Visit note: driverless tug for parcel depots

The customer is a small maker of depot equipment who sells through dealers. He needs a driverless tug (AGV) that tows a train of roll cages along depot walkways and carries some parcels on its own deck. Today two people push each train.

**Work**
- Five cages, 38 kg each empty, with 800 kg of parcels in all. Up to 120 kg of that may ride on the deck.
- Climb a 5% ramp with the full train, and start on it. Coupling load 1110 N, straight or on one end of a skewed cage.
- At least 0.85 m/s on the level, and 1.5 hours of driving between charges. The dealers' chargers are 24 V.

**Fit**
- It couples to the first cage's base tube: 30 mm across (old cages 27 to 35), centre 210 mm above the floor.
- At most 800 mm wide, 2000 mm high and 1800 mm long with its coupling.
- Uncoupled, it must turn round between walls 2.0 m apart without leaving tyre marks on the painted floor.
- The deck takes a 600 x 800 mm crate, no higher than 500 mm.
- Cages 1700 mm high hide the walls, and it must still find its way. Some routes have a line on the floor.

**People**
- Staff walk beside it. ISO 3691-4 applies.
- An attendant must be able to drive it by hand at a creep.
- With a flat battery, two people push it aside: 200 kg at most.

**Place and service**
- Under a roof, dusty, sometimes splashed: IP54 for drives and electronics.
- Dealers' fitters have hand tools only. A drive must come out without taking the frame apart.

**Business**
- 100 a year. Works cost about 18,000 euros, with little money for tooling.

The designer's answer:

**1. What the train asks of the wheels**

Cages 190 kg, parcels 800 kg and a tug of about 150 kg make 1140 kg. The ramp takes 1140 x 9.81 x 0.05 = 560 N. I allow 220 N for rolling, so a steady climb needs 780 N. I plan for wheels that pull with the coupling's 1110 N, which leaves 330 N to start with, or 0.29 m/s2.

On wheels of 310 mm, that is 780 x 0.155 / 2 = 60 N m a side for the climb and 86 N m for the start.

**2. Grip decides the layout: all four wheels drive**

At a friction of 0.6 the empty tug grips with 150 x 9.81 x 0.6 = 883 N. With only the rear axle driven, half of that is left, or some 580 N once the coupling's pull presses the tail down, and the train stays at the foot of the ramp. That rules out a driven axle with castors. So each side's two wheels are tied together by a chain.

**3. Turning without marks: omni wheels in front**

Four plain tyres would steer by skidding, and scrub the front pair sideways over the paint. A steered axle needs linkage and more room. I put foam-filled tyres at the rear and driven omni wheels at the front. The two sides run at different speeds, the tug turns about the middle of its rear axle, and the front rollers let the nose slide.

Each omni wheel has two rows, 68 mm apart and offset by 15 degrees. A row has twelve large and twelve small rollers, so some roller is always under the load. The bumper's tails reach farthest, 929 mm from the turning point, so the circle is 1.86 m.

**4. One drive module, used twice**

- **Motor and gear.** A 500 W motor gives 1.6 N m; a 50:1 planetary at 85% makes 68 N m rated and about 100 peak, against 60 and 86. A self-locking worm gear would stop people pushing a dead tug. Here they release both brakes by hand knobs.
- **Place.** A gearmotor reaches 217 mm inward from its bracket, and the brackets' faces are 280 mm apart. Two don't fit on one axle. The left one sits on the front axle and the right one on the rear, so both sides are the same module turned round.
- **Chain.** 10B-1 on 16 teeth: 100 N m / 40.7 mm = 2.5 kN, against 22.4 kN to break it. An idler in a slot takes up wear.
- **Shafts and bearings.** A quarter of the laden weight is 660 N; the train's pull adds 1110 x 210 / 522 / 2 = 220 N at the rear. They hang 82 mm outside a rear wheel's outer bearing: 72 N m, or 47 MPa in the 25 mm shaft of 42CrMo4. With the chain's pull that 6205 carries under 4 kN; it is rated for 14.
- **Brake.** The ramp asks 560 x 0.155 / 2 / 50 = 0.9 N m at each motor; the brake holds 2.

**5. A frame without a welding jig**

A welded frame would need a jig, and machining of its bearing seats after welding. At 100 a year I use sawn 30 mm slotted profile and laser-cut sheet. On each side a 4 mm side frame and a 4 mm inner plate stand 42 mm apart on spigoted spacers, and take the wheel's overhang as a couple. The spigots line up the housings.

**6. Deck, batteries and control box**

The deck panel is 676 x 906 mm, and its mat lies 450 mm above the floor. A square bar under each side rail covers the rail's open slot over the rear tyre.

Two 12 V 55 Ah lead batteries sit between the axles. I count on 60%, or 790 Wh. Level driving takes 220 N x 0.97 m/s = 213 W at the floor, some 400 W with losses and electronics: nearly 2 h. Lead costs less than lithium, and its 32 kg helps the grip.

The control box stands between two deck rails. With the panel off, its lid or the whole box lifts out.

**7. Seeing over cages, and stopping for people**

The navigation scanner stands on a gantry of bolted profile, with its head above 1777 mm. A low scanner would see only cages. A line sensor under the bumper follows marked routes.

One safety scanner looks ahead, 160 mm above the floor. Two more watch the flanks, because the nose swings sideways in a turn. Braking at 0.5 m/s2 after 0.1 s takes 0.97² / (2 x 0.5) + 0.1 = 1.04 m. Downhill, with 700 N of braking, it is 1.59 m. The front field is 1.8 m. Those 700 N need a friction of 700 / (150 x 9.81) = 0.48, doubtful on a dusty or splashed ramp. The 220 N of rolling, a guess, also helps to stop: with half of it the way downhill grows to 1140 x 0.97² / (2 x 250) + 0.1 = 2.24 m, beyond the field. So grip and rolling are measured on each depot's ramp before the tug works there, and the speeds down it are set so that the train stops within the field, and from a creep within the bumper's stroke; where the two don't outweigh the slope's 560 N, it stays off the ramp.

The sprung bumper, with 60 mm of stroke, finds what lies under that field at a creep. It stands 65 mm ahead of the joystick and of the top scanner's plate, so that even when pressed it meets an upright face before the gantry does.

The bumper's guides have 0.5 mm of play a side. The folded channel can take 0.15 of it by its width and 0.13 by a wall half a degree out of square, the profile and the guide 0.1 each: 0.48 in all. With half the play some guides would bind, and a bound bumper may not trip.

**8. Holding the first cage**

A loose hook would add a free joint right behind the tug. I use a channel 240 mm wide round the cage's tube, with two star-knob screws that press the tube on a rubber liner, so drawbar and cage swing as one. The gap runs from 36 to 25 mm, for tubes of 35 to 27. A ball-lock pin closes the channel.

The hitch yaws 75 degrees each way and pitches 10. At full yaw the deck's rear corner lies 312 mm from the hitch pin, measured along the drawbar; the tube's near face is at 357.

A pull on the channel's end, 115 mm off centre, bends the 40 x 40 x 3 drawbar with at most 128 N m: 36 MPa at the pin holes. A 30 x 120 post carries the load to the deck, the rear spine and, by a tow rod, the rear cross member.

**Making**

- Profiles, runners, phone tube: 6063, sawn, drilled, anodised.
- Side frames, inner plates, guards, trays: S355 or S235, laser cut; most are bent.
- Panel, most small plates, control box: 5052, laser cut, bent where needed; the box is welded.
- Housings, reducer brackets, omni discs: 6061, milled.
- Shafts, hubs, spacers, studs, pins: turned.
- Roller carriers: die-cast A380. At 48 a tug, 4,800 a year carry a die.
- Rollers: TPU moulded over PA6-GF30 cores, 4,800 a year of each size.
- Small boxes, lids, caps, cable clamps: PA12, sintered, so no moulds.
- Bought: motors, reducers, chains, bearings, rear wheels, batteries, controllers, scanners, joystick, stack light, switches, connectors.
- Every edge within reach is broken before the piece gets its finish. Left as cut, those of the hitch post and some other pieces can cut hands.

**Cables**

Gantry cables run along the posts, some in their slots, and under the front rail to a junction block and an Ethernet switch. Most cables that pass the batteries lie in clamps beside them. Nine sockets stand in the box's front wall; each duty has its own connector, and only the two bumper switches share one.

**Assembly**

1. Build both side modules with their chains; join them by the cross members.
2. Add tow rod, aprons, spines, battery tray, bumper and batteries.
3. Bolt on the deck; lower in the control box; fit the panel.
4. On each side, push on the gearmotor, then the wheels.
5. Add front scanner, hitch, gantry and cables.
6. Test directions, brakes and every stop with the wheels lifted.

For service the wheels are lifted, because the gearmotor's bracket also holds the shaft's inner bearing. The gearmotor pulls 62 mm off its shaft. The front one then leaves forward, once the front safety scanner and a cable tie are off; the rear one leaves downward.

**Check against the brief**

- Ramp, steady: to be tested. The drives give 68 N m for the 60; the grip is 883 N for the 780 only at a friction of 0.6.
- Start on the ramp: to be tested; only gentle with an empty deck, at (883 - 780) / 1140 = 0.09 m/s2. The full rate needs 40 kg of the parcels on the deck.
- Coupling load 1110 N: to be tested; only the drawbar is worked out; hook, pins, lugs, post and tow rod still have to be.
- Speed: met, 0.97 m/s for 0.85. Driving time: to be tested.
- Width 700 of 800, height 1814 of 2000, length 1608 of 1800 mm: met.
- Turning circle: 1858 of 2000 mm, but not shown under its own control. In mid-passage the bumper comes within 1000 - 890 = 110 mm of the wall, and the 0.15 m field stops the tug. A turning point off the middle has to be worked out with all the fields.
- Deck 676 x 906 for 600 x 800 mm, height 450 of 500, clamps 25 to 36 for tubes of 27 to 35: met. Deck load 120 kg: to be tested.
- View over the cages, from above 1777 mm for 1700, and removal of a drive, by its bracket's four screws: met.
- 24 V charging: met in voltage; socket and fuse take 10 A, so the dealers must be asked for their chargers' current and plug.
- Tyre marks, hand drive at 0.15 m/s, and pushing with a flat battery: to be tested.
- Mass: 150 kg is my low figure, used for grip. To be weighed, against the 200 allowed.
- IP54: planned for drives, control box, line sensor and the gantry's fittings, to be tested. The brief asks it of all electronics, so the sensor and the fittings are bought to IP54 or better, at some cost, and the boxes of the stack light and the stop button are closed with silicone. The bumper switches are called sealed, but have no rating yet: they too must be bought to IP54. The vented battery bay isn't IP54, but holds no electronics.
- ISO 3691-4: to be tested. The front field is measured from the bumper and never cut below 0.15 m. Hand drive runs with the fields off, so only the bumper keeps someone from being crushed against a wall: pressed by its full 60 mm, it still leads the gantry's fittings by 5. But it meets the shins: a belly or a bent back can reach more than 65 mm ahead of them and strike the joystick first, and then only the attendant stops the tug, by letting go. So he drives toward a wall only with nobody in between; the risk that he overlooks someone stays open: before release, hand drive forward must keep the 0.15 m front field, or get a switching edge at the joystick's height. No scanner covers the space right behind the tug, where the control box hides it from the flank scanners, so reversing on its own must be barred or guarded.
- Cost: not costed. It has to be, against the 18,000 euros, and so do the carriers' die and the rollers' moulds, with little money for tooling. Profile, sheet, lead batteries, printed boxes and one drive module for both sides serve it.

Weak spots, open until what I name is done; the last is settled by its keys and washers:
- A laden emergency stop on a single omni row may yield the skin of a roller carrier's root. Its strength is missed: it must be thickened until that load stays below yield, and how much room the rollers can give up for that has to be worked out. The model that follows doesn't have this yet, and it holds up the release.
- The tow rod's screw draws on hollow profile, so it gets only 15 N m; whether that keeps the rod tight under the full pull must be worked out.
- The front motor's thick cable has no clamp close to the motor; a tie under the front spine must be added.
- The right wheels' end screws have right-hand threads; keys carry the torque, and wedge washers lock the screws.

design.py (build123d, millimetres) builds the pieces and their assembly, and ends with product, the parts list, where each made piece names the folder of its shop programs. Its other words: bodies: what moves as one, the first standing still; joins: how the copies of a body hold; joints: a tree, each at 0 in the pose drawn; stops: copies that meet at the end of a range; couples: gears, screws, belts and cables; rolls: how it runs on the floor; springs: their two ends; cables: drawn only; order: each copy with the way it comes from, and how far; show: about six seconds of the product at work; along: threaded on before the wire is fixed; carries: the load of its use; yearly: how many are made in a year; spec: the ratings, loads, sizes and flows of such a product; drives: what moves each axis; tools: tool points with their payload. Part 1 of 5:

FILE: design.py
"""Cart-towing AGV: a skid-steered tug with twin omni wheels, a load deck and a scanner gantry.

x points to the robot's left, y to the rear, z up; y = 0 is the front face of the deck.
"""
from collections import defaultdict
from functools import cache
from math import asin, atan2, cos, degrees, hypot, pi, radians, sin, tan

from build123d import *


# Slotted profile, 30 series: slot 8, core for M8
BAR, BAR_R, CORE_D, CORNER_HOLE_D, CORNER_HOLE_AT = 30, 2, 6.8, 4, 11.5
HALF = BAR / 2
SLOT_W, SLOT_LIP, SLOT_INNER, SLOT_SHOULDER, SLOT_DEPTH = 8.2, 2, 16.5, 5.2, 9
PROFILE_WALL, CORE_TAP_DEPTH, KEY_HOLE_D = 2.2, 20, 6.5  # key holes reach the screws in the slots
PLATE_T = 4
GUSSET, GUSSET_W, BRACKET_W = 29, 26, 56
CAP_T = 3
CLEAR = {3: 3.4, 4: 4.5, 5: 5.5, 6: 6.6, 8: 9, 10: 11}
PITCH = {3: 0.5, 4: 0.7, 5: 0.8, 6: 1, 8: 1.25, 10: 1.5}
STUD_D, STUD_L, CLINCH_HOLE_D = 6, 18, 8.7  # self-clinching studs and nuts, M6
FOAM_T, FOAM_GAP = 3, 2  # gasket and pads, free and squeezed
GLAND_PLAY = 0.3
SUNK_HEAD, LEAD_IN, PILOT_PLAY, LASER_PLAY, DOWEL_HOLE_D = {4: 9, 5: 11.2, 8: 18}, 0.5, 0.03, 0.4, 7.98
E_CLIPS, CLIP_PLAY = {9: (18.5, 1.1), 12: (23, 1.3)}, 0.05  # DIN 6799, by groove: outside, thickness
TAP_DRILL = {3: 2.5, 4: 3.3, 5: 4.2, 6: 5, 8: 6.8, 10: 8.5}

# Deck
DECK_W, DECK_L, DECK_TOP = 680, 940, 445
DECK_BOTTOM, DECK_MID = DECK_TOP - 2 * BAR, DECK_TOP - BAR
CROSS_RAIL = DECK_W - 2 * BAR
PANEL_T, MAT_T, PANEL_INSET = 4, 1, 2
PANEL_W, PANEL_L = DECK_W - 2 * PANEL_INSET, DECK_L - BAR - 2 * PANEL_INSET
PANEL_Y = (DECK_L + BAR) / 2
PANEL_STUD_X = 270  # four nuts from below free the panel
PANEL_STUDS = [(x, y - PANEL_Y) for x in (-PANEL_STUD_X, PANEL_STUD_X) for y in (BAR + HALF, DECK_L - BAR - HALF)]
CORNER_FRONT, CORNER_SIDE, CORNER_WRAP, CORNER_R = 5, 2.5, 13, 8
LEG_X, LEG_YS = 172, (-232, 166)  # from the middle of the chassis; the rear pair leaves a hand's room before the control box
RUNNER, RUNNER_L, RUNNER_Y, RUNNER_BOLT = 20, 360, 725, 165  # under each side rail, over the rear wheel
FOOT_W, FOOT_L, FOOT_T, FOOT_TOE = 74, 115, 10, 80
FOOT_SCREWS = [(20, -25), (-20, 25)]

# Gantry
POST_X, CROSSBAR_Z, CROSSBAR = 250, 822, 524
FRONT_POST = CROSSBAR_Z - HALF - DECK_BOTTOM
LOWER_POST, MAST_POST, MIDDLE_TOP, MAST_TOP, TOP_BAR = 580, 600, 1413, 1725, 404
JOINT_PLATE = 52
SCANNER_PLATE = [(10, -100), (14, -122), (45, -122), (95, -78), (95, 30)]  # left half
SCANNER_PLATE_HOLES = [(36, -104), (66, -78), (80, -52), (80, -10)]
SCANNER_Y, SCANNER_BASE, SCANNER_H, SCANNER_HOLES, SCANNER_PLATE_BOLT = -50, 52, 55, 40, 45
STICK_PLATE = [(26, -103), (52, -30), (52, 0)]  # left half
STICK_PLATE_BOLT, STICK_SCREWS, STICK_Y = 44, (-145, -100), -137
STICK_BACK = 62  # from the housing's own coordinates to the robot's; it keeps the joystick behind the pressed bumper
# Joystick housing from its front to its nose: y, width, bottom, top
STICK_ROWS = [(-177, 34, 14, 42), (-171, 58, 3, 51), (-155, 72, -6, 56), (-125, 76, -8, 58), (-90, 76, -5, 62),
              (-66, 73, 13, 70), (-42, 68, 38, 78), (-23, 58, 53, 80), (-14, 36, 60, 75)]
STICK_SEAM, SEAM_W = [(-195, 31), (-150, 32), (-110, 40), (-66, 53), (-35, 64), (0, 71)], 1.2  # y and z of the line between its two shells
TUBE_D, TUBE_WALL, TUBE_Z, TUBE_FROM, TUBE_L, AERIAL_X = 28, 5, 952, -300, 192, -268
PHONE_W, PHONE_L, PHONE_T, PHONE_X, PHONE_TILT, PHONE_REACH, PHONE_BEZEL = 72, 150, 8, -184, 26, 66, 3
BOX_WALL, LID_SCREW_INSET = 3, 5
LIGHT_BOX, LIGHT_LID_T, LIGHT_X, LIGHT_BOX_BOLT, LIGHT_BOX_Z = (60, 55, 42), 8, 232, 10, 787
POLE_D, POLE_L, LIGHT_D, LIGHT_BASE_H, TIER_H, LENS_RIB, LIGHT_GLAND_X = 22, 159, 42, 36, 34, 5, 11
TIE_REACH, POST_TIE_Z, MAST_TIE_Z, RAIL_TIE_X, TOP_TIE_X, ARM_TIE_Y = 7, 650, 1660, -133, -90, -20
STOP_BOX, STOP_LID_T, STOP_X, STOP_EAR, STOP_EAR_HOLE, STOP_HOLE_D = (72, 46, 41), 4, -182, 46, 13, 22.3
RADIO_Z, STICK_PIVOT, STICK_TILT, STOP_TRAVEL = 1145, 60, 18, 3
INSERT_D, INSERT_L, LOCK_NUT_T = 7, 8, 5
POLE_THREAD = LIGHT_LID_T + LOCK_NUT_T + 2
SAFETY_SCANNER, SAFETY_SCANNER_AT, SAFETY_SCANNER_PORTS = (66, 86), (-100, 105), (-14, 14)  # it scans 160 above the floor
# One more hangs under each side of the deck, and scans the flank at 336: over the wheels and under the rails
FLANK_X, FLANK_Z, FLANK_WEB, FLANK_LIP, FLANK_W, FLANK_BOLT = 245, DECK_BOTTOM + 20, 305, 10, 80, 28

# Wheels
WHEEL_R, FRONT_AXLE_Y, WHEELBASE, WHEEL_X = 155, 181, 522, 284
MID_Y, AXLE = FRONT_AXLE_Y + WHEELBASE / 2, WHEELBASE / 2
ROW_Z, ROLLERS, ROW_PHASE, WHEEL_PHASE = 34, 12, -7.5, -4
ROLLER_STEP = 360 / ROLLERS
LARGE_AT, LARGE_L, LARGE_CORE_R, LARGE_HUB_L = 123, 42, 27, 26.4
SMALL_AT, SMALL_L, SMALL_CORE_R, SMALL_HUB_L = 132, 25, 18, 26  # the bushes' flanges stand proud and keep the tread off the fork
TREAD_GROOVES, TREAD_GROOVE_D = (-7, 7), 2  # round the large rollers
CORE_WALL, CORE_WEB, CORE_DRAFT, CORE_RIDGE = 2.5, 2.5, 1, 2.5  # the ridge keys the tread against the wheel's pull
CORE_RIBS, CORE_RIB_T, CORE_RIB_L = 6, 2, 20  # carry a load on the roller's end
PIN_D, PIN_HOLE_D, CORE_BORE_D, LARGE_PIN, SMALL_PIN = 6, 5.98, 9.96, 35, 40
# A large roller's axle is pressed into one carrier up to its shoulder, and slides in the next, so that the pockets alone size the ring.
# Its body is 0.3 longer than the roller, which can therefore never be clamped
AXLE_BODY, AXLE_HOLE_D, AXLE_PRESS, AXLE_PLAY, AXLE_LEAD_IN = 26.7, 4.5, 0.02, 0.04, 0.3
BUSH_BORE_D, BUSH_D, BUSH_L, BUSH_FLANGE_D, BUSH_FLANGE_T = 6.04, 10, 10, 14, 2  # ISO 2795, two a roller
FORK_GAP, FORK_WALL, FORK_FLOOR, FORK_W, FORK_BASE, FORK_TOP, FORK_PAD = 27, 3.5, 6, 26, 108, 139, 13.5
FORK_BELLY_D, CARRIER_R = 46, 2  # the fork's underside is round, to clear the large rollers' rims
BLADE_T, BLADE_W, BLADE_ROOT, CARRIER_BOSS_D, CARRIER_DRAFT, FORK_DRAFT = 6, 33, 60, 12, 1, 3
DISC_R, DISC_T, COVER_T, DISC_GAP, DISC_SCREW_R, COVER_HOLE_D = 90, 10, 6, 28, 75, 78
POCKET_DEPTH, POCKET_W, POCKET_D = (BLADE_W - DISC_GAP) / 2, 6, 12  # 0.25 a side round a cast foot, under a lead-in
HUB_D, HUB_W, HUB_PILOT, HUB_IN, HUB_OUT, HUB_PCD = 76, 20, 40, -22, 34, 58
TYRE_W, TYRE_Z, RIM_R, RIM_SEAT_R, RIM_W, RIM_T, TYRE_BLOCKS = 86, 18, 82, 75, 74, 6, 24

# Chassis; each side is one module, with the motor at its -y end
FRAME_T, FRAME_IN, FRAME_OUT, FRAME_END, FRAME_TOP, FRAME_BOTTOM = 4, 134, 212, 376, 296, 100
WALL_X = FRAME_OUT - FRAME_T
CROSS_Z, END_CROSS_Y, MID_CROSS_Y = FRAME_TOP - 3 * HALF, FRAME_END - FRAME_T - HALF, 158
FLANGE_BOLTS, LOBE_Y, LOBE_CUT = (144, 196), 335, 25
APRON_T, APRON_H, APRON_W, APRON_BOLT = 3, 21, 414, 185
FRONT_SPINE = END_CROSS_Y - MID_CROSS_Y + BAR
REAR_SPINE = DECK_L - (MID_Y + MID_CROSS_Y - HALF)
SPACER_D, SPACER_L, SPACER_TAP = 14, 42, 19
SPIGOT_D, SPIGOT_L = 10, 8  # the spacers' ends line up the two bearing housings of an axle
INNER_X, INNER_TOP, INNER_HOOK = WALL_X - SPACER_L, 284, 366
INNER_FACE, INNER_GUSSETS = INNER_X - FRAME_T, (MID_CROSS_Y + BAR, END_CROSS_Y - BAR)
# The guard's floor lies 29 under the chain, which sags 8 when set and 16 when run in
GUARD_T, GUARD_L, GUARD_Z, GUARD_H, GUARD_PLAY = 2, 627, 76, 27, 0.5
GUARD_SCREW_Y, GUARD_SCREW_Z, GUARD_EAR = 88, 108, (24, 8)  # between the wheels
SIGHT_SLOT, SIGHT_Z, SIGHT_PITCH = (5, 14), 92, 12  # the chain shows in them when it needs setting; too narrow for a finger
GUARD_END_H, GUARD_END_FLANGE, GUARD_END_SCREW_Y, GUARD_END_SCREW_Z = 204, 19, 301, 72
GUARD_END_Z = INNER_TOP - GUARD_END_H / 2
CLAMP, CLAMP_FROM, CLAMP_SCREW, CLAMP_GRIP, CLAMP_WASHER = (50, 20, 17), 100, 110, 0.4, (18, 6.4, 1.6)
CLAMP_GROOVES = {6: 121, 10: 133, 3: 144}  # x for each size of cable

# Drive train
BEARING_D, BEARING_W, SHAFT_D, SEAT_D, SLIP_D = 52, 15, 25, 25.01, 24.98  # 6205 on k6, in H7 bores
HOUSING, HOUSING_R, HOUSING_BOSS_D, HOUSING_H, HOUSING_LIP_D = (138, 66, 8), 8, 64, 20, 46
HOUSING_BOLTS = [(x * 60, y * 19) for x in (-1, 1) for y in (-1, 1)]
# A washer fills the outer bearing's seat, so that this one locates the shaft; the inner bearing floats 1 each way
SHIM_T = 2
SEAT_DEPTH, INNER_BEARING_X = BEARING_W + SHIM_T, INNER_FACE - SHIM_T / 2 - BEARING_W
COLLAR_D, SHAFT_END, STUB_L, SHAFT_TAP = 32, 316, 45, 22
HUB_SPACER_D, HUB_SPACER_L = 33, WHEEL_X + HUB_IN - FRAME_OUT - BEARING_W
END_WASHER_D, END_WASHER_T, LOCK_WASHER_T = 38, 5, 2.5
# Roller chain ISO 606 10B-1: it breaks at 22.4 kN, and 100 N m pull it with 2.5 kN
CHAIN_PITCH, LINKS, CHAIN_ROLLER_D, CHAIN_INSIDE, CHAIN_W, CHAIN_H, TOOTH_W = 15.875, 82, 10.16, 9.65, 17, 14.7, 9
TEETH, SPROCKET_HUB_D, SPROCKET_L, SPROCKET_BORE_D, COLLAR_X = 16, 60, 30, 28, 198
CHAIN_X, SPROCKET_SCREW_AT = COLLAR_X - TOOTH_W / 2, 15
# The chain is 3.75 longer than its shortest way. The idler takes that up from inside the loop, and 13 more as it wears
IDLER_TEETH, IDLER_BORE_D, IDLER_W, IDLER_Z, IDLER_SLOT = 14, 16, 18, 190, (170, 226)
IDLER_SPIGOT_D, IDLER_SHOULDER_D, IDLER_TAP, IDLER_GROOVE = 14, 28, 17, 12
SLOT_COVER_D = 2 * (IDLER_SLOT[1] - IDLER_SLOT[0] + 10)  # it shuts the slot at every setting, however it is turned
IDLER_CLIP_AT = WALL_X - CHAIN_X + IDLER_W / 2 + 0.2
# At 100 N m the flanks of the sprocket's key bear 99 MPa, the reducer's 83 and the hub's 72
KEYS = {"sprocket": (8, 7, 32, 4), "hub": (8, 7, 45, 4), "stub": (8, 7, 40, 4)}  # DIN 6885: width, height, length, depth in the shaft
SPROCKET_KEY_X, HUB_KEY_X, STUB_KEY_X, KEY_FIT = 181, 288, 123, 0.03  # keyseats P9
BRACKET_H, BRACKET_DEPTH, BRACKET_T, CAP_SEAT_D = 78, 22, 10, 11
REDUCER_X = INNER_FACE - BRACKET_DEPTH
REDUCER_D, REDUCER_L, REDUCER_PILOT, REDUCER_PCD, RATIO = 80, 100, 50, 70, 50  # 80 frame planetary with a hollow output
MOTOR_W, MOTOR_L, MOTOR_PILOT, MOTOR_PCD, MOTOR_SHAFT_D, BRAKE_L, ENCODER_L = 80, 76, 70, 90, 19, 27, 14
MOTOR_SOCKET, ENCODER_SOCKET, KNOB_AT = 33, 63, (26, -77, 69)  # from the motor's flange
GEARMOTOR_PULL = INNER_FACE - INNER_BEARING_X + STUB_L + 1  # it comes off its shaft in the built chassis, with 3 to spare

# Batteries and control box
BATTERY, BATTERY_Y, TERMINAL_X, TERMINAL_H = (229, 138, 208), 69, 85, 8
LUG_H, LUG_BARREL, FUSE_BARREL, PAD = 10, 30, 58, (60, 24)
TRAY_T, TRAY_Z, TRAY_LIP, TRAY_BOLT, STRAP_W = 3, 115, 32, 80, 40
TRAY_END, TRAY_SIDE = MID_CROSS_Y - HALF, BATTERY[0] / 2 + FOAM_GAP + TRAY_T
BATTERY_TOP, STRAP_BOLT = TRAY_Z + TRAY_T + BATTERY[2], MID_CROSS_Y + 8
CASE, CASE_T, CASE_R, CASE_Y, CASE_RIM, CASE_RIM_T, GASKET_W = (400, 180, 115), 4, 5, 802, 12, 6, 6  # it stands between two deck rails
CASE_LID_T, CASE_LID_LIP, CASE_LID_Z = 3, 23, CASE[2] + CASE_RIM_T + FOAM_GAP
CASE_LID_SCREWS = [(x * (CASE[0] / 2 + 7), y) for x in (-1, 1) for y in (-65, 0, 65)]  # outside the gasket
CASE_STUDS, BASE_STUDS, BASE_PLATE = [(-146, -56), (146, -56)], [(-180, -71), (180, -71), (-180, 71)], (386, 160, 5)
ENTRY_Z = 60
# One connector for each duty: thread, angle from its main key to its coding key, contacts, grams. No plug enters another duty's socket, or its own turned round
CONNECTORS = {"Battery": (32, 135, "two poles of 100 A", 120),
              "Left motor": (20, 80, "three poles of 40 A", 45), "Right motor": (20, 120, "three poles of 40 A", 45), "Trunk": (20, 160, "nineteen poles of 8 A", 45),
              "Left encoder": (12, 70, "twelve poles of 1.5 A", 15), "Right encoder": (12, 100, "twelve poles of 1.5 A", 15),
              "Network": (12, 130, "four poles for Ethernet", 15), "Switch": (12, 160, "two poles of 4 A", 15)}
# In the front wall, with 18 between their rings for the fingers: x and connector
SOCKETS = {"right switch": (-166, "Switch"), "left motor": (-126, "Left motor"), "left encoder": (-86, "Left encoder"), "right motor": (-46, "Right motor"),
           "battery": (4, "Battery"), "right encoder": (50, "Right encoder"), "network": (86, "Network"), "trunk": (126, "Trunk"), "left switch": (166, "Switch")}
SOCKET_WALL, SOCKET_DEPTH, SOCKET_KEY, POLE_X = 2, 8, 1, 6
SOCKET_BACK, SOCKET_NOSE, PLUG_ELBOW, PLUG_DROP, PLUG_L = 18, (3, 12), 25, 36, 55
# Units on the base plate in the box: middle, size, screw holes
UNITS = {"Motor controller": ((0, 19), (140, 120, 56), [(-64, -45), (-64, 45), (64, -45), (64, 45)]),
         "Contactor": ((-150, 28), (68, 44, 60), [(-28, 0), (28, 0)]),
         "Main fuse": ((-86, -20), (28, 84, 54), [(0, -35), (0, 35)]),
         "Safety controller": ((-146, -23), (88, 45, 100), [(-38, 0), (38, 0)]),
         "Computer": ((134, -36), (116, 56, 28), [(-52, 0), (52, 0)])}
UNIT_BASE = 3.6
BOARD, BOARD_AT, BOARD_HOLE_INSET, STANDOFF_D, STANDOFF_H = (116, 84, 1.6), (133, 36), 5, 4.2, 10
BOARD_HOLES = [(x * (BOARD[0] / 2 - BOARD_HOLE_INSET), y * (BOARD[1] / 2 - BOARD_HOLE_INSET)) for x in (-1, 0, 1) for y in (-1, 1)]
PLUGS = {"supply": (-40, 30), "precharge": (-18, 34), "controller": (-50, -10), "trunk": (-27, -33), "safety": (18, -33), "computer": (50, -14)}  # keyed sockets on the board
PANEL_PARTS = {"Main switch": (-95, 40), "Charging socket": (-150, 40), "Mode switch": (150, 58)}  # x and z in the rear wall
# On the deck's second cross rail: size, screws, height and sockets
JUNCTION = (286, 24, 25), 133, DECK_BOTTOM + HALF, (-112, -84, -56, -28, 0, 28, 56, 84, 112)
NETWORK = (170, 24, 25), 75, DECK_TOP - HALF, (-48, -24, 0, 24, 48)
LOW_PLATE, LOW_PLATE_BOLT = (112, 66), 45

# Bumper
# Pressed by its full travel, the bumper still leads the gantry's fittings by 5
BUMPER_Z, BUMPER_RAIL, BUMPER_RAIL_Y, ARM_END, BUMPER_TRAVEL = 95, 536, -151, 510, 60
ARM = ARM_END - BUMPER_RAIL_Y - HALF
BUMPER_PLATE = [(20, -48), (115, -92), (268, -92), (268, -162)]  # left half
BUMPER_PLATE_SCREWS = [(-255, BUMPER_RAIL_Y), (255, BUMPER_RAIL_Y), (0, -77)]
STRIP_Z, STRIP_H, STRIP_BOW, STRIP_NOSE, STRIP_T, STRIP_TAIL_R, STRIP_TAIL_ANGLE, STRIP_EDGE_R = 85, 26, 17, 130, 10, 114, 40, 8
BACKING_TOP, BACKING_SCREWS = 18, (-240, -80, 80, 240)  # the steel behind the strip carries a push on its tails to the rail
MOUNT_T, MOUNT_W, MOUNT_Z, MOUNT_FROM, MOUNT_TO, MOUNT_EAR_FROM, MOUNT_EAR = 3, 60, 72, 160, 652, 305, 58
MOUNT_BOLTS = [(x * 47, y) for x in (-1, 1) for y in (325, 555)]
# The guide is 308 long: a push on the strip's very end, 345 aside, trips it with 60 N at a friction of 0.2
GIB_L, GIB_YS, GIB_PLAY, GIB_TONGUE, GIB_SCREW = 70, (197, 435), 0.5, 3, 22  # channel, profile and gib can take 0.48 of the play
GIB_T, GIB_TONGUE_W = MOUNT_W / 2 - MOUNT_T - HALF - GIB_PLAY, SLOT_W - GIB_PLAY
ARM_BLOCK, STOP_TAB, SPRING_X = (50, 30, 10), (12, 9), 15.5
SPRING_BLOCK, SPRING_BLOCK_Y, SPRING_BLOCK_SCREWS, SPRING_PIN = (47, 35, 25), 625, (6.5, 18.5), 120
BUMPER_SPRING = {"wire": 1.4, "outer": 15, "active_coils": 22, "free_length": 132, "fitted_length": SPRING_BLOCK_Y - ARM_END - ARM_BLOCK[2]}
SWITCH, SWITCH_SCREWS, SWITCH_LEAD, LINE_SENSOR, LINE_SENSOR_BOLT = (10, 16, 28), (9, 25), 17, (170, 24, 14), 75

# Hitch
HITCH_POST, HITCH_POST_TOP = 405, 555
HITCH_PLATE, HITCH_Z, HITCH_BOLT = (120, 150, 8), 210, 45
HITCH_FOOT = HITCH_POST_TOP - HITCH_POST
LUG_T, LUG_R, LUG_REACH, KNUCKLE_T, KNUCKLE_PLAY, KNUCKLE_EAR, KNUCKLE_R = 8, 26, 38, 20, 1, 24, 5
HITCH_PIN_D, PITCH_PIN_D, PIN_PLAY, YAW, PITCH_RANGE, KNUCKLE_REACH = 20, 12, 0.1, 75, 10, 55
DRAWBAR, DRAWBAR_W, DRAWBAR_WALL, DRAWBAR_R, DRAWBAR_LIP = 280, 40, 3, 5, 20
# Two star knobs clamp the 30 mm base tube of the first cage against a rubber liner, so that cage and drawbar swing as one.
# 4 N m on each press with 2 kN, and hold 2.6 kN along the tube; the tug's tyres can pull with 0.9
CAGE_TUBE, HOOK_W, HOOK_T, HOOK_R, HOOK_TOP, KEEPER_D, KEEPER_AT = 30, 240, 5, 8, 35, 8, (42, 25)  # the keeper passes over the largest tube that the clamps open for
LINER, THRUST_PAD, CLAMP_AT, CLAMP_OPENS, CLAMP_SHUTS = (230, 22, 3), (20, 11), (100, 4), 6, 5
KNOB_D, KNOB_H, WELD_NUT, THRUST_TIP = 50, 32, (17, 8), (8, 7.2, 7.5)  # DIN 6336, DIN 929, and the tip of DIN 6332: across, neck, length
HOOK_FLOOR, HOOK_GAP = -CAGE_TUBE / 2, CLAMP_OPENS + THRUST_PAD[1] + CAGE_TUBE + LINER[2]
CLAMP_SHANK = CLAMP_SHUTS + WELD_NUT[1] + HOOK_T + CLAMP_OPENS + THRUST_TIP[2]
# The rod ties the hitch to the rear cross member; it and its washer bridge the slots and bear on the solid corners
TOW_ROD_D, TOW_ROD_TAP, WASHER = 25, 21, (23, 8.4, 4)
TOW_ROD_L = DECK_L - MID_Y - END_CROSS_Y - HALF
LEVEL_SPRING_AT, LEVEL_SEAT_D, LEVEL_SEAT_DEPTH = 27, 21.5, 18  # carries the weight of drawbar and hook
LEVEL_SPRING = {"wire": 3, "outer": 21, "active_coils": 3.5, "free_length": 31,
                "fitted_length": LEVEL_SEAT_DEPTH + DRAWBAR_W / 2 - DRAWBAR_WALL - KNUCKLE_T / 2}
HITCH_PIN_Y = DECK_L + BAR + HITCH_PLATE[2] + LUG_REACH
HITCH_GROOVE, PITCH_GROOVE, HITCH_NECK_D, HITCH_WASHER_T = 12, 9, 16, 3
HITCH_GRIP, PITCH_GRIP = 2 * LUG_T + KNUCKLE_T + KNUCKLE_PLAY + HITCH_WASHER_T + 0.6, DRAWBAR_W + 0.6

X, Y, Z = Vector(1, 0, 0), Vector(0, 1, 0), Vector(0, 0, 1)
ON_BASE = (Align.CENTER, Align.CENTER, Align.MIN)
UNDER_TOP = (Align.CENTER, Align.CENTER, Align.MAX)


# ---------------------------------------------------------------- sketches and features that pieces share

def facing(at, z, x=None):
    """The place at a point, with its z axis (and x axis) in the given directions."""
    return Location(Plane(at, z_dir=z, x_dir=x))


def polar(radius, angle):
    return radius * cos(radians(angle)), radius * sin(radians(angle))


def bolt_circle(diameter, start=45):
    return [polar(diameter / 2, start + 90 * k) for k in range(4)]


def both_sides(half):
    """An outline that is symmetric about the y axis, from its half."""
    return [*half, *[(-x, y) for x, y in reversed(half) if x]]


def outline(points, radius=0):
    with BuildSketch() as sketch:
        Polygon(*points, align=None)
        if radius:
            fillet(sketch.vertices(), radius)
    face = sketch.face()
    return face if face.normal_at().Z > 0 else -face


def turned(*points):
    """Half the section of a round piece, from (radius, z) points."""
    return Plane.XZ * outline(points)


def folded(points, thickness, radius=None):
    """The section of sheet with square bends. The metal lies on the left of the line through the points."""
    radius, line = radius or thickness, [Vector(p) for p in points]
    ways = [(b - a).normalized() for a, b in zip(line, line[1:])]
    lefts = [Z.cross(way) * thickness for way in ways]
    back = [line[0] + lefts[0], *(p + a + b for p, a, b in zip(line[1:], lefts, lefts[1:])), line[-1] + lefts[-1]]
    with BuildSketch() as sketch:
        Polygon(*line, *reversed(back), align=None)
        for p, q, a, b in zip(line[1:], back[1:], ways, ways[1:]):
            outer, inner = (p, q) if a.cross(b).Z > 0 else (q, p)
            fillet(sketch.vertices().sort_by_distance(inner)[0], radius)
            fillet(sketch.vertices().sort_by_distance(outer)[0], radius + thickness)
    return sketch.sketch


def block(xs, ys, zs, mode=Mode.ADD):
    """A box between the given limits."""
    with Locations(tuple(sum(limits) / 2 for limits in (xs, ys, zs))):
        Box(*(abs(b - a) for a, b in (xs, ys, zs)), mode=mode)


def bosses(points, way, d, length, mode=Mode.ADD):
    with Locations(*[facing(p, way) for p in points]):
        Cylinder(d / 2, length, align=ON_BASE, mode=mode)


def holes(points, way, d, depth):
    bosses(points, way, d, depth, Mode.SUBTRACT)


def tapped(points, way, d, depth):
    """Blind tapped holes; the drill goes three pitches past the thread."""
    holes(points, way, d, depth)
    holes(points, way, TAP_DRILL[d], depth + 3 * PITCH[d])


def countersinks(points, way, d, across):
    with Locations(*[facing(p, way) for p in points]):
        Cone(across / 2, d / 2, (across - d) / 2, align=ON_BASE, mode=Mode.SUBTRACT)


def level(points, z):
    return [(x, y, z) for x, y in points]


def cores(cells):
    return [BAR * (k - (cells - 1) / 2) for k in range(cells)]


@cache
def profile(cells):
    """The section of slotted profile, 30 x 30, 30 x 60 or 30 x 120."""
    floor = SLOT_INNER / 2 - (SLOT_DEPTH - SLOT_SHOULDER)
    slot = both_sides([(floor, HALF - SLOT_DEPTH), (SLOT_INNER / 2, HALF - SLOT_SHOULDER), (SLOT_INNER / 2, HALF - SLOT_LIP),
                       (SLOT_W / 2, HALF - SLOT_LIP), (SLOT_W / 2, HALF + 1)])
    neck, waist = HALF - SLOT_INNER / 2 - PROFILE_WALL, SLOT_DEPTH
    void = both_sides([(neck, PROFILE_WALL - HALF), (neck, -waist), (waist, -neck), (waist, neck), (neck, waist), (neck, HALF - PROFILE_WALL)])
    xs = cores(cells)
    with BuildSketch() as sketch:
        RectangleRounded(cells * BAR, BAR, BAR_R)
        sides = [(x, angle) for x in xs for angle in (0, 180)] + [(xs[0], 90), (xs[-1], -90)]
        with Locations(*[Location((x, 0), angle) for x, angle in sides]):
            Polygon(*slot, align=None, mode=Mode.SUBTRACT)
        with Locations(*[(x, 0) for x in xs]):
            Circle(CORE_D / 2, mode=Mode.SUBTRACT)
        with GridLocations(2 * (xs[-1] + CORNER_HOLE_AT), 2 * CORNER_HOLE_AT, 2, 2):
            Circle(CORNER_HOLE_D / 2, mode=Mode.SUBTRACT)
        for x in xs[1:]:
            with Locations((x - HALF, 0)):
                Polygon(*void, align=None, mode=Mode.SUBTRACT)
    return sketch.sketch


def tap_cores(cells, z, way):
    holes([(x, 0, z) for x in cores(cells)], way, 8, CORE_TAP_DEPTH)


def keyseat(key, z, shaft_d):
    """The seat of a parallel key, on the +x side of a shaft along z."""
    width, height, length, depth = KEYS[key]
    with BuildSketch() as seat:
        SlotOverall(length, width - KEY_FIT, rotation=90)
    extrude(Plane.YZ.offset(shaft_d / 2 - depth) * Pos(0, z) * seat.sketch, height, mode=Mode.SUBTRACT)


def keyway_top(key, bore_d):
    width, height, length, depth = KEYS[key]
    return bore_d / 2 - depth + height + 0.3


def keyway(key, bore_d, zs):
    block((0, keyway_top(key, bore_d)), (-KEYS[key][0] / 2, KEYS[key][0] / 2), zs, Mode.SUBTRACT)


# ---------------------------------------------------------------- deck

CROSS_RAIL_YS = [HALF, *[MID_Y + y for y in LEG_YS], DECK_L - HALF]
DECK_LEG = DECK_BOTTOM - FRAME_TOP - FOOT_T


def make_deck_side_rail():
    with BuildPart() as rail:
        extrude(profile(2), DECK_L)
        holes([(x, -HALF, z) for x in cores(2) for z in CROSS_RAIL_YS], Y, KEY_HOLE_D, BAR)
    return rail.part


def make_deck_cross_rail():
    with BuildPart() as rail:
        extrude(profile(2), CROSS_RAIL)
        tap_cores(2, 0, Z)
        tap_cores(2, CROSS_RAIL, -Z)
        holes([(BAR, 0, CROSS_RAIL / 2 + side * LEG_X + x) for side in (-1, 1) for x in cores(2)], -X, KEY_HOLE_D, 2 * BAR)
        holes([(BAR, 0, CROSS_RAIL / 2)], -X, KEY_HOLE_D, 2 * BAR)  # over the battery strap's rear screw
    return rail.part


def make_deck_runner():
    """Its +y face lies on the rail."""
    with BuildPart() as runner:
        Box(RUNNER, RUNNER, RUNNER_L)
        holes([(0, -RUNNER / 2, z) for z in (-RUNNER_BOLT, RUNNER_BOLT)], Y, CLEAR[6], RUNNER)
    return runner.part


def make_deck_leg():
    with BuildPart() as leg:
        extrude(profile(2), DECK_LEG)
        tap_cores(2, 0, Z)
        tap_cores(2, DECK_LEG, -Z)
    return leg.part


def make_deck_foot():
    with BuildPart() as foot:
        with BuildSketch(), Locations((0, FOOT_L / 2 - FOOT_TOE)):
            RectangleRounded(FOOT_W, FOOT_L, 4)
        extrude(amount=FOOT_T)
        holes(level(FOOT_SCREWS, 0), Z, CLEAR[6], FOOT_T)
        holes([(x, 0, 0) for x in cores(2)], Z, CLEAR[8], FOOT_T)
        countersinks([(x, 0, 0) for x in cores(2)], Z, CLEAR[8], SUNK_HEAD[8])
    return foot.part


def make_deck_panel():
    with BuildPart() as panel:
        with BuildSketch():
            RectangleRounded(PANEL_W, PANEL_L, 6)
        extrude(amount=PANEL_T)
        holes(level(PANEL_STUDS, 0), Z, STUD_D, PANEL_T)
    return panel.part


def make_deck_mat():
    with BuildPart() as mat:
        with BuildSketch():
            RectangleRounded(PANEL_W, PANEL_L, 6)
        extrude(amount=MAT_T)
    return mat.part


def make_corner_cap():
    """Covers the end of a side rail, which lies along +z with its outer face toward +y."""
    with BuildPart() as cap:
        block((-BAR, BAR), (-HALF, HALF + CORNER_SIDE), (-CORNER_FRONT, CORNER_WRAP))
        fillet(cap.edges().filter_by(Axis.X).group_by(Axis.Z)[0].sort_by(Axis.Y)[-1], CORNER_R)
        block((-BAR, BAR), (-HALF, HALF + 0.3), (0, CORNER_WRAP), Mode.SUBTRACT)
        with Locations(*[(x, 0) for x in cores(2)]):
            Cylinder(CORE_D / 2 - 0.2, 10, align=ON_BASE)  # pegs that locate it
    return cap.part


# ---------------------------------------------------------------- gantry

def make_front_post():
    with BuildPart() as post:
        extrude(profile(1), FRONT_POST)
        tap_cores(1, FRONT_POST, -Z)
    return post.part


def make_lower_post():
    with BuildPart() as post:
        extrude(profile(1), LOWER_POST)
    return post.part


def make_mast_post():
    with BuildPart() as post:
        extrude(profile(1), MAST_POST)
    return post.part


def make_top_bar():
    with BuildPart() as bar:
        extrude(profile(1), TOP_BAR)
    return bar.part


def make_crossbar():
    """x is up and y to the front. The key holes serve the posts and the light box."""
    with BuildPart() as bar:
        extrude(profile(1), CROSSBAR)
        holes([(HALF, 0, CROSSBAR / 2 + x) for x in (-POST_X, POST_X)], -X, KEY_HOLE_D, BAR)
        holes([(0, -HALF, CROSSBAR / 2 + LIGHT_X + x) for x in (-LIGHT_BOX_BOLT, LIGHT_BOX_BOLT)], Y, KEY_HOLE_D, BAR)
    return bar.part


def make_joint_plate():
    with BuildPart() as plate:
        with BuildSketch():
            RectangleRounded(JOINT_PLATE, JOINT_PLATE, 3)
            with GridLocations(BAR, BAR, 2, 2):
                Circle(CLEAR[6] / 2, mode=Mode.SUBTRACT)
        extrude(amount=PLATE_T)
    return plate.part


SCANNER_SCREWS = [(x * SCANNER_HOLES / 2, y * SCANNER_HOLES / 2) for x in (-1, 1) for y in (-1, 1)]


def make_scanner_plate():
    with BuildPart() as plate:
        extrude(outline(both_sides(SCANNER_PLATE), 3), PLATE_T)
        holes(level(both_sides(SCANNER_PLATE_HOLES), 0), Z, 11, PLATE_T)
        holes([(x, HALF, 0) for x in (-SCANNER_PLATE_BOLT, SCANNER_PLATE_BOLT)], Z, CLEAR[6], PLATE_T)
        holes([(x, SCANNER_Y + y, 0) for x, y in SCANNER_SCREWS], Z, CLEAR[4], PLATE_T)
    return plate.part


def make_low_scanner_plate():
    """The safety scanner stands on its +z face; the two bolts go into the front cross member."""
    bolt_y = MID_Y - END_CROSS_Y - SAFETY_SCANNER_AT[1]
    with BuildPart() as plate:
        with BuildSketch():
            RectangleRounded(*LOW_PLATE, 4)
        extrude(amount=PLATE_T)
        holes([(x, bolt_y, 0) for x in (-LOW_PLATE_BOLT, LOW_PLATE_BOLT)], Z, CLEAR[6], PLATE_T)
        holes(level(SCANNER_SCREWS, 0), Z, CLEAR[4], PLATE_T)
        countersinks(level(SCANNER_SCREWS, 0), Z, CLEAR[4], SUNK_HEAD[4])
    return plate.part


def make_flank_bracket():
    """Cranked up from under a side rail; x is the distance from the robot's middle plane, and the scanner hangs on z = 0."""
    rail, under, top = DECK_W / 2 - HALF, DECK_BOTTOM - FLANK_Z, PLATE_T
    with BuildPart() as bracket:
        section = folded([(rail + FLANK_LIP, under), (FLANK_WEB, under), (FLANK_WEB, top), (FLANK_X - SAFETY_SCANNER[0] / 2, top)], PLATE_T)
        extrude(Plane.XZ * section, FLANK_W / 2, both=True)
        fillet(bracket.edges().filter_by(Axis.Z).filter_by(lambda edge: abs(edge.length - PLATE_T) < 0.01), 4)
        holes([(rail, y, under) for y in (-FLANK_BOLT, FLANK_BOLT)], -Z, CLEAR[6], PLATE_T)
        holes([(FLANK_X + x, y, 0) for x, y in SCANNER_SCREWS], Z, CLEAR[4], PLATE_T)
    return bracket.part


def make_joystick_plate():
    with BuildPart() as plate:
        extrude(outline(both_sides(STICK_PLATE), 5), PLATE_T)
        holes([(x, -HALF, 0) for x in (-STICK_PLATE_BOLT, STICK_PLATE_BOLT)], Z, CLEAR[6], PLATE_T)
        holes([(0, y + STICK_BACK, 0) for y in STICK_SCREWS], Z, CLEAR[4], PLATE_T)
    return plate.part


def make_phone_tube():
    """x is up and y to the front."""
    with BuildPart() as tube:
        with BuildSketch():
            Circle(TUBE_D / 2)
            Circle(TUBE_D / 2 - TUBE_WALL, mode=Mode.SUBTRACT)
        extrude(amount=TUBE_L)
        holes([(0, TUBE_D / 2, x - TUBE_FROM) for x in (-POST_X, BAR - POST_X)], -Y, CLEAR[6], TUBE_D)
        holes([(TUBE_D / 2, 0, AERIAL_X - TUBE_FROM)], -X, 5, TUBE_D / 2)
    return tube.part


def lid_screws(size):
    return [(x * (size[0] / 2 - LID_SCREW_INSET), y * (size[1] / 2 - LID_SCREW_INSET)) for x in (-1, 1) for y in (-1, 1)]


def housing_shell(size):
    """An open box with a screw boss in each corner."""
    width, depth, height = size
    with BuildSketch() as outside:
        RectangleRounded(width, depth, 3)
    with BuildSketch() as inside:
        Rectangle(width - 2 * BOX_WALL, depth - 2 * BOX_WALL)
        with Locations(*lid_screws(size)):
            RectangleRounded(8, 8, 2, mode=Mode.SUBTRACT)
    extrude(outside.sketch, height)
    extrude(Plane.XY.offset(BOX_WALL) * inside.sketch, height, mode=Mode.SUBTRACT)
    holes(level(lid_screws(size), height), -Z, 2.3, 11)


def housing_lid(size, thickness):
    """A lid with sunk screws."""
    with BuildSketch() as plan:
        RectangleRounded(size[0], size[1], 3)
    extrude(plan.sketch, thickness)
    holes(level(lid_screws(size), 0), Z, 3.3, thickness)
    holes(level(lid_screws(size), 2), Z, 6.2, thickness)


def make_light_box():
    width, depth, height = LIGHT_BOX
    with BuildPart() as box:
        housing_shell(LIGHT_BOX)
        block((-17, 17), (depth / 2 - INSERT_L - 1, depth / 2 - 1), (1, height))  # takes the two inserts
        holes([(x, depth / 2, CROSSBAR_Z - LIGHT_BOX_Z) for x in (-LIGHT_BOX_BOLT, LIGHT_BOX_BOLT)], -Y, INSERT_D, INSERT_L + 1)
        holes([(x, 0, 0) for x in (-LIGHT_GLAND_X, LIGHT_GLAND_X)], Z, 12 + GLAND_PLAY, BOX_WALL)  # for a vent and a gland, M12
    return box.part


def make_light_lid():
    with BuildPart() as lid:
        housing_lid(LIGHT_BOX, LIGHT_LID_T)
        holes([(0, 0, 0)], Z, 20.3, LIGHT_LID_T)  # for the pole's M20 spigot
    return lid.part


def make_stop_box():
    """Opens to the front, along +z; y is up."""
    width, height, depth = STOP_BOX
    with BuildPart() as box:
        with BuildSketch():
            RectangleRounded(2 * STOP_EAR + 16, height - 6, 3)
        extrude(amount=PLATE_T)
        housing_shell(STOP_BOX)
        holes([(x, 0, 0) for x in (-STOP_EAR, STOP_EAR)], Z, CLEAR[6], PLATE_T)
        holes([(x, y, 0) for x in (-STOP_EAR, STOP_EAR) for y in (-STOP_EAR_HOLE, STOP_EAR_HOLE)], Z, CLEAR[4], PLATE_T)
        holes([(width / 2, 0, depth / 2 + 2)], -X, 12 + GLAND_PLAY, width)  # for an M12 gland, and the reset button opposite
    return box.part


def make_stop_lid():
    with BuildPart() as lid:
        housing_lid(STOP_BOX, STOP_LID_T)
        holes([(0, 0, 0)], Z, STOP_HOLE_D, STOP_LID_T)  # IEC 60947-5-1, 22 mm
    return lid.part


# ---------------------------------------------------------------- chassis

def housing_holes(x, thickness):
    """The holes for both shafts and their spacers, in a wall that starts at x; the wall closes the bearings' seats."""
    holes([(x, y, WHEEL_R) for y in (-AXLE, AXLE)], X, HOUSING_LIP_D, thickness)
    holes([(x, y + u, WHEEL_R + v) for y in (-AXLE, AXLE) for u, v in HOUSING_BOLTS], X, SPIGOT_D + LASER_PLAY, thickness)


def make_side_frame():
    bend, flange_bottom = 2 * FRAME_T, CROSS_Z - HALF
    relief_x, relief_y, wall_top = FRAME_OUT - bend - FRAME_T, FRAME_END - bend - FRAME_T, FRAME_TOP - bend
    wall_end = FRAME_END - FRAME_T - 0.5
    wall = both_sides([(LOBE_Y - LOBE_CUT, FRAME_BOTTOM), (LOBE_Y, FRAME_BOTTOM + LOBE_CUT), (LOBE_Y, 195),
                       (wall_end, flange_bottom - 4), (wall_end, wall_top)])
    with BuildPart() as frame:
        top_and_wall = folded([(FRAME_OUT, wall_top - 10), (FRAME_OUT, FRAME_TOP), (FRAME_IN, FRAME_TOP)], FRAME_T)
        extrude(Plane.XZ * top_and_wall, relief_y, both=True)
        extrude(Plane.YZ.offset(WALL_X) * outline(wall), FRAME_T)
        ends = folded([(FRAME_END, flange_bottom), (FRAME_END, FRAME_TOP), (-FRAME_END, FRAME_TOP), (-FRAME_END, flange_bottom)], FRAME_T)
        extrude(Plane.YZ.offset(FRAME_IN) * ends, relief_x - FRAME_IN, dir=X)
        for end in (-1, 1):
            block((relief_x, WALL_X - 0.5), (end * (FRAME_END - FRAME_T), end * FRAME_END), (flange_bottom, wall_top))
            holes([(x, end * FRAME_END, CROSS_Z) for x in FLANGE_BOLTS], -end * Y, CLEAR[6], FRAME_T)
            holes([(WALL_X, end * y, CROSS_Z) for y in (MID_CROSS_Y, END_CROSS_Y)], X, CLEAR[8], FRAME_T)
            holes([(LEG_X + x, end * at + y, FRAME_TOP) for at in LEG_YS for x, y in FOOT_SCREWS], -Z, CLINCH_HOLE_D, FRAME_T)  # each side uses four of the eight
            holes([(FRAME_OUT, end * GUARD_SCREW_Y, GUARD_SCREW_Z)], -X, 4, FRAME_T)
            holes([(x, end * (CASE_Y + y - MID_Y), FRAME_TOP) for x, y in CASE_STUDS if x > 0], -Z, CLEAR[STUD_D], FRAME_T)
        housing_holes(WALL_X, FRAME_T)
        with BuildSketch(Plane.YZ.offset(WALL_X)), Locations((0, sum(IDLER_SLOT) / 2)):
            SlotCenterToCenter(IDLER_SLOT[1] - IDLER_SLOT[0], IDLER_SPIGOT_D + LASER_PLAY, rotation=90)
        extrude(amount=FRAME_T, mode=Mode.SUBTRACT)
    return frame.part


def make_inner_plate():
    """Hangs on all four cross members: with the side frame it takes a wheel's overhang as a couple, each in its own plane."""
    end, ledge = END_CROSS_Y - HALF - LASER_PLAY, CROSS_Z + HALF
    shape = both_sides([(LOBE_Y - LOBE_CUT, FRAME_BOTTOM), (LOBE_Y, FRAME_BOTTOM + LOBE_CUT), (LOBE_Y, 215), (end, 230), (end, ledge),
                        (INNER_HOOK, ledge), (INNER_HOOK, INNER_TOP)])
    with BuildPart() as plate:
        extrude(Plane.YZ.offset(INNER_FACE) * outline(shape, 2), FRAME_T)
        with BuildSketch(Plane.YZ.offset(INNER_FACE)), Locations((-MID_CROSS_Y, ledge), (MID_CROSS_Y, ledge)):
            RectangleRounded(BAR + 2 * LASER_PLAY, BAR + 2 * LASER_PLAY, BAR_R, align=(Align.CENTER, Align.MAX))
        extrude(amount=FRAME_T, mode=Mode.SUBTRACT)
        housing_holes(INNER_FACE, FRAME_T)
        holes([(INNER_X, u * GUARD_END_SCREW_Y, GUARD_END_Z + v * GUARD_END_SCREW_Z) for u in (-1, 1) for v in (-1, 1)], -X, 4, FRAME_T)
        holes([(INNER_X, way * y, CROSS_Z) for way in (-1, 1) for y in INNER_GUSSETS], -X, 6, FRAME_T)
    return plate.part


def make_chain_guard():
    """A tray under the chain. It hangs on two screws between the wheels, and drops off with the robot on the floor."""
    inside, outside, top, (ear, over_screw) = INNER_FACE - GUARD_PLAY - GUARD_T, FRAME_OUT + GUARD_T, GUARD_Z + GUARD_H, GUARD_EAR
    with BuildPart() as guard:
        extrude(Plane.XZ * folded([(inside, top), (inside, GUARD_Z), (outside, GUARD_Z), (outside, top)], GUARD_T), GUARD_L / 2, both=True)
        with BuildSketch(Plane.YZ.offset(FRAME_OUT)), Locations(*[(y, GUARD_SCREW_Z) for y in (-GUARD_SCREW_Y, GUARD_SCREW_Y)]):
            RectangleRounded(ear, 2 * over_screw, 3)
            Circle(CLEAR[4] / 2, mode=Mode.SUBTRACT)
        extrude(amount=GUARD_T)
        with BuildSketch(Plane.YZ.offset(FRAME_OUT)), Locations((0, SIGHT_Z)), GridLocations(SIGHT_PITCH, 0, 3, 1):
            SlotOverall(SIGHT_SLOT[1], SIGHT_SLOT[0], rotation=90)
        extrude(amount=GUARD_T, mode=Mode.SUBTRACT)
    return guard.part

def make_guard_end():
    """Closes the chain's room at one end, between chain and spacers; its flange (x = 0) lies on the inner plate."""
    with BuildPart() as end:
        extrude(folded([(SPACER_L - GUARD_PLAY, 0), (0, 0), (0, -GUARD_END_FLANGE)], GUARD_T), GUARD_END_H / 2, both=True)
        holes([(0, GUARD_END_SCREW_Y - GUARD_L / 2, z) for z in (-GUARD_END_SCREW_Z, GUARD_END_SCREW_Z)], X, CLEAR[4], GUARD_T)
    return end.part


def make_slot_cover():
    """Moves with the idler, under its washer, and keeps fingers out of the slot."""
    with BuildPart() as cover:
        Cylinder(SLOT_COVER_D / 2, GUARD_T, align=ON_BASE)
        Hole(CLEAR[10] / 2)
    return cover.part


def make_cable_clamp():
    """Presses three cables onto a cross member; x is the distance from the robot's middle plane."""
    length, width, height = CLAMP
    with BuildPart() as clamp:
        with BuildSketch(), Locations((CLAMP_FROM + length / 2, 0)):
            RectangleRounded(length, width, 3)
        extrude(amount=height)
        for d, x in CLAMP_GROOVES.items():
            with BuildSketch(Plane.XZ), Locations((x, -CLAMP_GRIP)):
                SlotOverall(2 * d, d, rotation=90)
            extrude(amount=width, both=True, mode=Mode.SUBTRACT)
        holes([(CLAMP_SCREW, 0, 0)], Z, CLEAR[6], height)
    return clamp.part


def make_cross_member():
    with BuildPart() as member:
        extrude(profile(1), 2 * WALL_X)
        tap_cores(1, 0, Z)
        tap_cores(1, 2 * WALL_X, -Z)
    return member.part


def make_rear_cross_member():
    with BuildPart() as member:
        add(make_cross_member())
        holes([(0, -HALF, WALL_X)], Y, CLEAR[8], BAR)
    return member.part


def make_front_spine():
    with BuildPart() as spine:
        extrude(profile(1), FRONT_SPINE)
    return spine.part


def make_rear_spine():
    with BuildPart() as spine:
        extrude(profile(1), REAR_SPINE)
        tap_cores(1, REAR_SPINE, -Z)
    return spine.part


LOW_PLATE_XS = [SAFETY_SCANNER_AT[0] + x for x in (-LOW_PLATE_BOLT, LOW_PLATE_BOLT)]


def make_apron():
    """Lies under an end cross member, flush with the flanges of the side frames."""
    with BuildPart() as apron:
        section = folded([(HALF, 0), (-HALF - FRAME_T, 0), (-HALF - FRAME_T, -APRON_H)], APRON_T)
        extrude(Plane.YZ * section, APRON_W / 2, both=True)
        holes([(x, 0, 0) for x in (-APRON_BOLT, APRON_BOLT, *LOW_PLATE_XS)], -Z, CLEAR[6], APRON_T)
    return apron.part


def spacer_section():
    body, spigot, end = SPACER_D / 2, (SPIGOT_D - PILOT_PLAY) / 2, SPACER_L / 2 + SPIGOT_L
    half = [(body, SPACER_L / 2 - 0.3), (body - 0.3, SPACER_L / 2), (spigot, SPACER_L / 2), (spigot, end - LEAD_IN), (spigot - LEAD_IN, end), (0, end)]
    return [*[(r, -z) for r, z in reversed(half)], *half]


def make_spacer():
    with BuildPart() as spacer:
        revolve(turned(*spacer_section()))
        for end in (-1, 1):
            tapped([(0, 0, end * (SPACER_L / 2 + SPIGOT_L))], -end * Z, 6, SPACER_TAP)
    return spacer.part


# ---------------------------------------------------------------- drive train

SPIGOT_SEAT = SPIGOT_L - FRAME_T + 0.5


def bearing_seat(thickness):
    """The seat of a 6205 and those of the four spacers, all bored from z = 0 in one set-up."""
    holes([(0, 0, 0)], Z, BEARING_D, SEAT_DEPTH)
    countersinks([(0, 0, 0)], Z, BEARING_D, BEARING_D + 2 * LEAD_IN)
    holes(level(HOUSING_BOLTS, 0), Z, SPIGOT_D, SPIGOT_SEAT)
    holes(level(HOUSING_BOLTS, 0), Z, CLEAR[6], thickness)


def make_bearing_housing():
    """z = 0 bears on the plate."""
    length, width, thickness = HOUSING
    with BuildPart() as housing:
        with BuildSketch():
            RectangleRounded(length, width, HOUSING_R)
        extrude(amount=thickness)
        Cylinder(HOUSING_BOSS_D / 2, HOUSING_H, align=ON_BASE)
        bearing_seat(thickness)
        holes([(0, 0, 0)], Z, HOUSING_LIP_D, HOUSING_H)
    return housing.part


def make_reducer_bracket():
    """The driven shaft's inner bearing housing; the bore for the reducer's pilot is in line with its seat."""
    with BuildPart() as bracket:
        with BuildSketch():
            RectangleRounded(HOUSING[0], BRACKET_H, HOUSING_R)
        extrude(amount=BRACKET_DEPTH)
        bearing_seat(BRACKET_DEPTH)
        holes([(0, 0, 0)], Z, REDUCER_PILOT, BRACKET_DEPTH)
        countersinks([(0, 0, BRACKET_DEPTH)], -Z, REDUCER_PILOT, REDUCER_PILOT + 2 * LEAD_IN)
        holes(level(bolt_circle(REDUCER_PCD), 0), Z, CLEAR[6], BRACKET_DEPTH)
        holes(level(bolt_circle(REDUCER_PCD), 0), Z, CAP_SEAT_D, BRACKET_DEPTH - BRACKET_T)
    return bracket.part


def shaft_section(driven):
    """z is the distance from the robot's middle plane. The driven shaft runs on into the reducer's hollow output."""
    seat, slip, start = SEAT_D / 2, SLIP_D / 2, INNER_BEARING_X
    middle, shoulder, tip = SPROCKET_BORE_D / 2 - 0.01, start + BEARING_W + SHIM_T, start - STUB_L
    inner_end = [(0, tip), (slip - 1, tip), (slip, tip + 1), (slip, start - 1), (seat, start)] if driven else [(0, start), (seat - 0.5, start), (seat, start + 0.5)]
    return [*inner_end, (seat, shoulder), (middle - 0.3, shoulder), (middle, shoulder + 0.3), (middle, COLLAR_X),
            (COLLAR_D / 2, COLLAR_X), (COLLAR_D / 2, FRAME_OUT), (seat, FRAME_OUT), (seat, FRAME_OUT + BEARING_W),
            (slip, FRAME_OUT + BEARING_W + 1), (slip, SHAFT_END - 1), (slip - 1, SHAFT_END), (0, SHAFT_END)]


# key: its place along the shaft, and the shaft's diameter there
KEYSEATS = {"sprocket": (SPROCKET_KEY_X, SPROCKET_BORE_D), "hub": (HUB_KEY_X, SHAFT_D), "stub": (STUB_KEY_X, SHAFT_D)}


def make_idle_shaft():
    with BuildPart() as shaft:
        revolve(turned(*shaft_section(False)))
        tapped([(0, 0, SHAFT_END)], -Z, 10, SHAFT_TAP)
        for key in ("sprocket", "hub"):
            keyseat(key, *KEYSEATS[key])
    return shaft.part


def make_drive_shaft():
    with BuildPart() as shaft:
        revolve(turned(*shaft_section(True)))
        tapped([(0, 0, SHAFT_END)], -Z, 10, SHAFT_TAP)
        for key in KEYSEATS:
            keyseat(key, *KEYSEATS[key])
    return shaft.part


def sleeve_section(outer_d, bore_d, z0, z1, edge=LEAD_IN):
    r, b = outer_d / 2, bore_d / 2
    return [(b + edge, z0), (r - edge, z0), (r, z0 + edge), (r, z1 - edge), (r - edge, z1), (b + edge, z1), (b, z1 - edge), (b, z0 + edge)]


def idler_stud_section():
    """z = 0 bears on the side frame's wall, and the spigot runs in its slot; an E-clip keeps the idler on."""
    spigot, shoulder, pin, groove = IDLER_SPIGOT_D / 2, IDLER_SHOULDER_D / 2, (IDLER_BORE_D - PILOT_PLAY) / 2, IDLER_GROOVE / 2
    foot, neck = LEAD_IN - FRAME_T, WALL_X - CHAIN_X - IDLER_W / 2
    lower, upper = IDLER_CLIP_AT, IDLER_CLIP_AT + E_CLIPS[IDLER_GROOVE][1] + CLIP_PLAY
    return [(0, foot), (spigot - LEAD_IN, foot), (spigot, foot + LEAD_IN), (spigot, 0), (shoulder - 0.3, 0), (shoulder, 0.3), (shoulder, neck - 3),
            (shoulder - 3, neck), (pin, neck), (pin, lower), (groove, lower), (groove, upper), (pin, upper), (pin, upper + 3), (pin - 1, upper + 4), (0, upper + 4)]


def make_idler_stud():
    section = idler_stud_section()
    with BuildPart() as stud:
        revolve(turned(*section))
        tapped([(0, 0, section[0][1])], Z, 10, IDLER_TAP)
    return stud.part


def coil_spring(spring):
    with BuildPart() as coil:
        Cylinder(spring["outer"] / 2, spring["fitted_length"], align=ON_BASE)
        Hole(spring["outer"] / 2 - spring["wire"])
    return coil.part


# ---------------------------------------------------------------- wheels

def hub_section():
    pilot, bore, body = HUB_PILOT / 2 - PILOT_PLAY, SHAFT_D / 2, HUB_D / 2
    return [(bore + 0.5, HUB_IN), (pilot - 1, HUB_IN), (pilot, HUB_IN + 1), (pilot, -HUB_W / 2), (body - 1, -HUB_W / 2), (body, 1 - HUB_W / 2),
            (body, HUB_W / 2 - 1), (body - 1, HUB_W / 2), (pilot, HUB_W / 2), (pilot, HUB_OUT - 1), (pilot - 1, HUB_OUT),
            (bore + 0.5, HUB_OUT), (bore, HUB_OUT - 0.5), (bore, HUB_IN + 0.5)]


def make_hub():
    """One hub serves all four wheels; z points away from the robot."""
    with BuildPart() as hub:
        revolve(turned(*hub_section()))
        keyway("hub", SHAFT_D, (HUB_IN, HUB_OUT))
        holes(level(bolt_circle(HUB_PCD), -HUB_W / 2), Z, 8, HUB_W)
    return hub.part


HUB_SPACER_SECTION = sleeve_section(HUB_SPACER_D, SHAFT_D + 0.2, 0, HUB_SPACER_L, 0.3)


def make_hub_spacer():
    with BuildPart() as spacer:
        revolve(turned(*HUB_SPACER_SECTION))
    return spacer.part


def make_end_washer():
    with BuildPart() as washer:
        Cylinder(END_WASHER_D / 2, END_WASHER_T, align=ON_BASE)
        Hole(CLEAR[10] / 2)
    return washer.part


CARRIER_ANGLES = [ROW_PHASE + ROLLER_STEP * k for k in range(ROLLERS)]


def foot_pocket():
    with BuildSketch() as pocket, Locations((DISC_SCREW_R, 0)):
        Circle(POCKET_D / 2)
        with Locations((POCKET_W / 2, 0)):
            SlotOverall(2 * (DISC_SCREW_R - BLADE_ROOT) + POCKET_W, POCKET_W)
    return pocket.sketch


def pocketed_disc(thickness, phase):
    """A side of an omni row, from z = 0 down, with a pocket for each carrier's foot."""
    with BuildPart(mode=Mode.PRIVATE) as pocket:
        extrude(foot_pocket(), -POCKET_DEPTH)
        extrude(offset(foot_pocket(), LEAD_IN, mode=Mode.PRIVATE), -LEAD_IN, taper=45)
    Cylinder(DISC_R, thickness, align=UNDER_TOP)
    with Locations(*[Rot(0, 0, phase + ROLLER_STEP * k) for k in range(ROLLERS)]):
        add(pocket.part, mode=Mode.SUBTRACT)


def make_omni_disc():
    with BuildPart() as disc:
        pocketed_disc(DISC_T, ROW_PHASE)
        holes([(0, 0, 0)], -Z, HUB_PILOT, DISC_T)
        holes(level(bolt_circle(HUB_PCD), 0), -Z, CLEAR[8], DISC_T)
        holes([(*polar(DISC_SCREW_R, angle), 0) for angle in CARRIER_ANGLES], -Z, 5, DISC_T)
    return disc.part
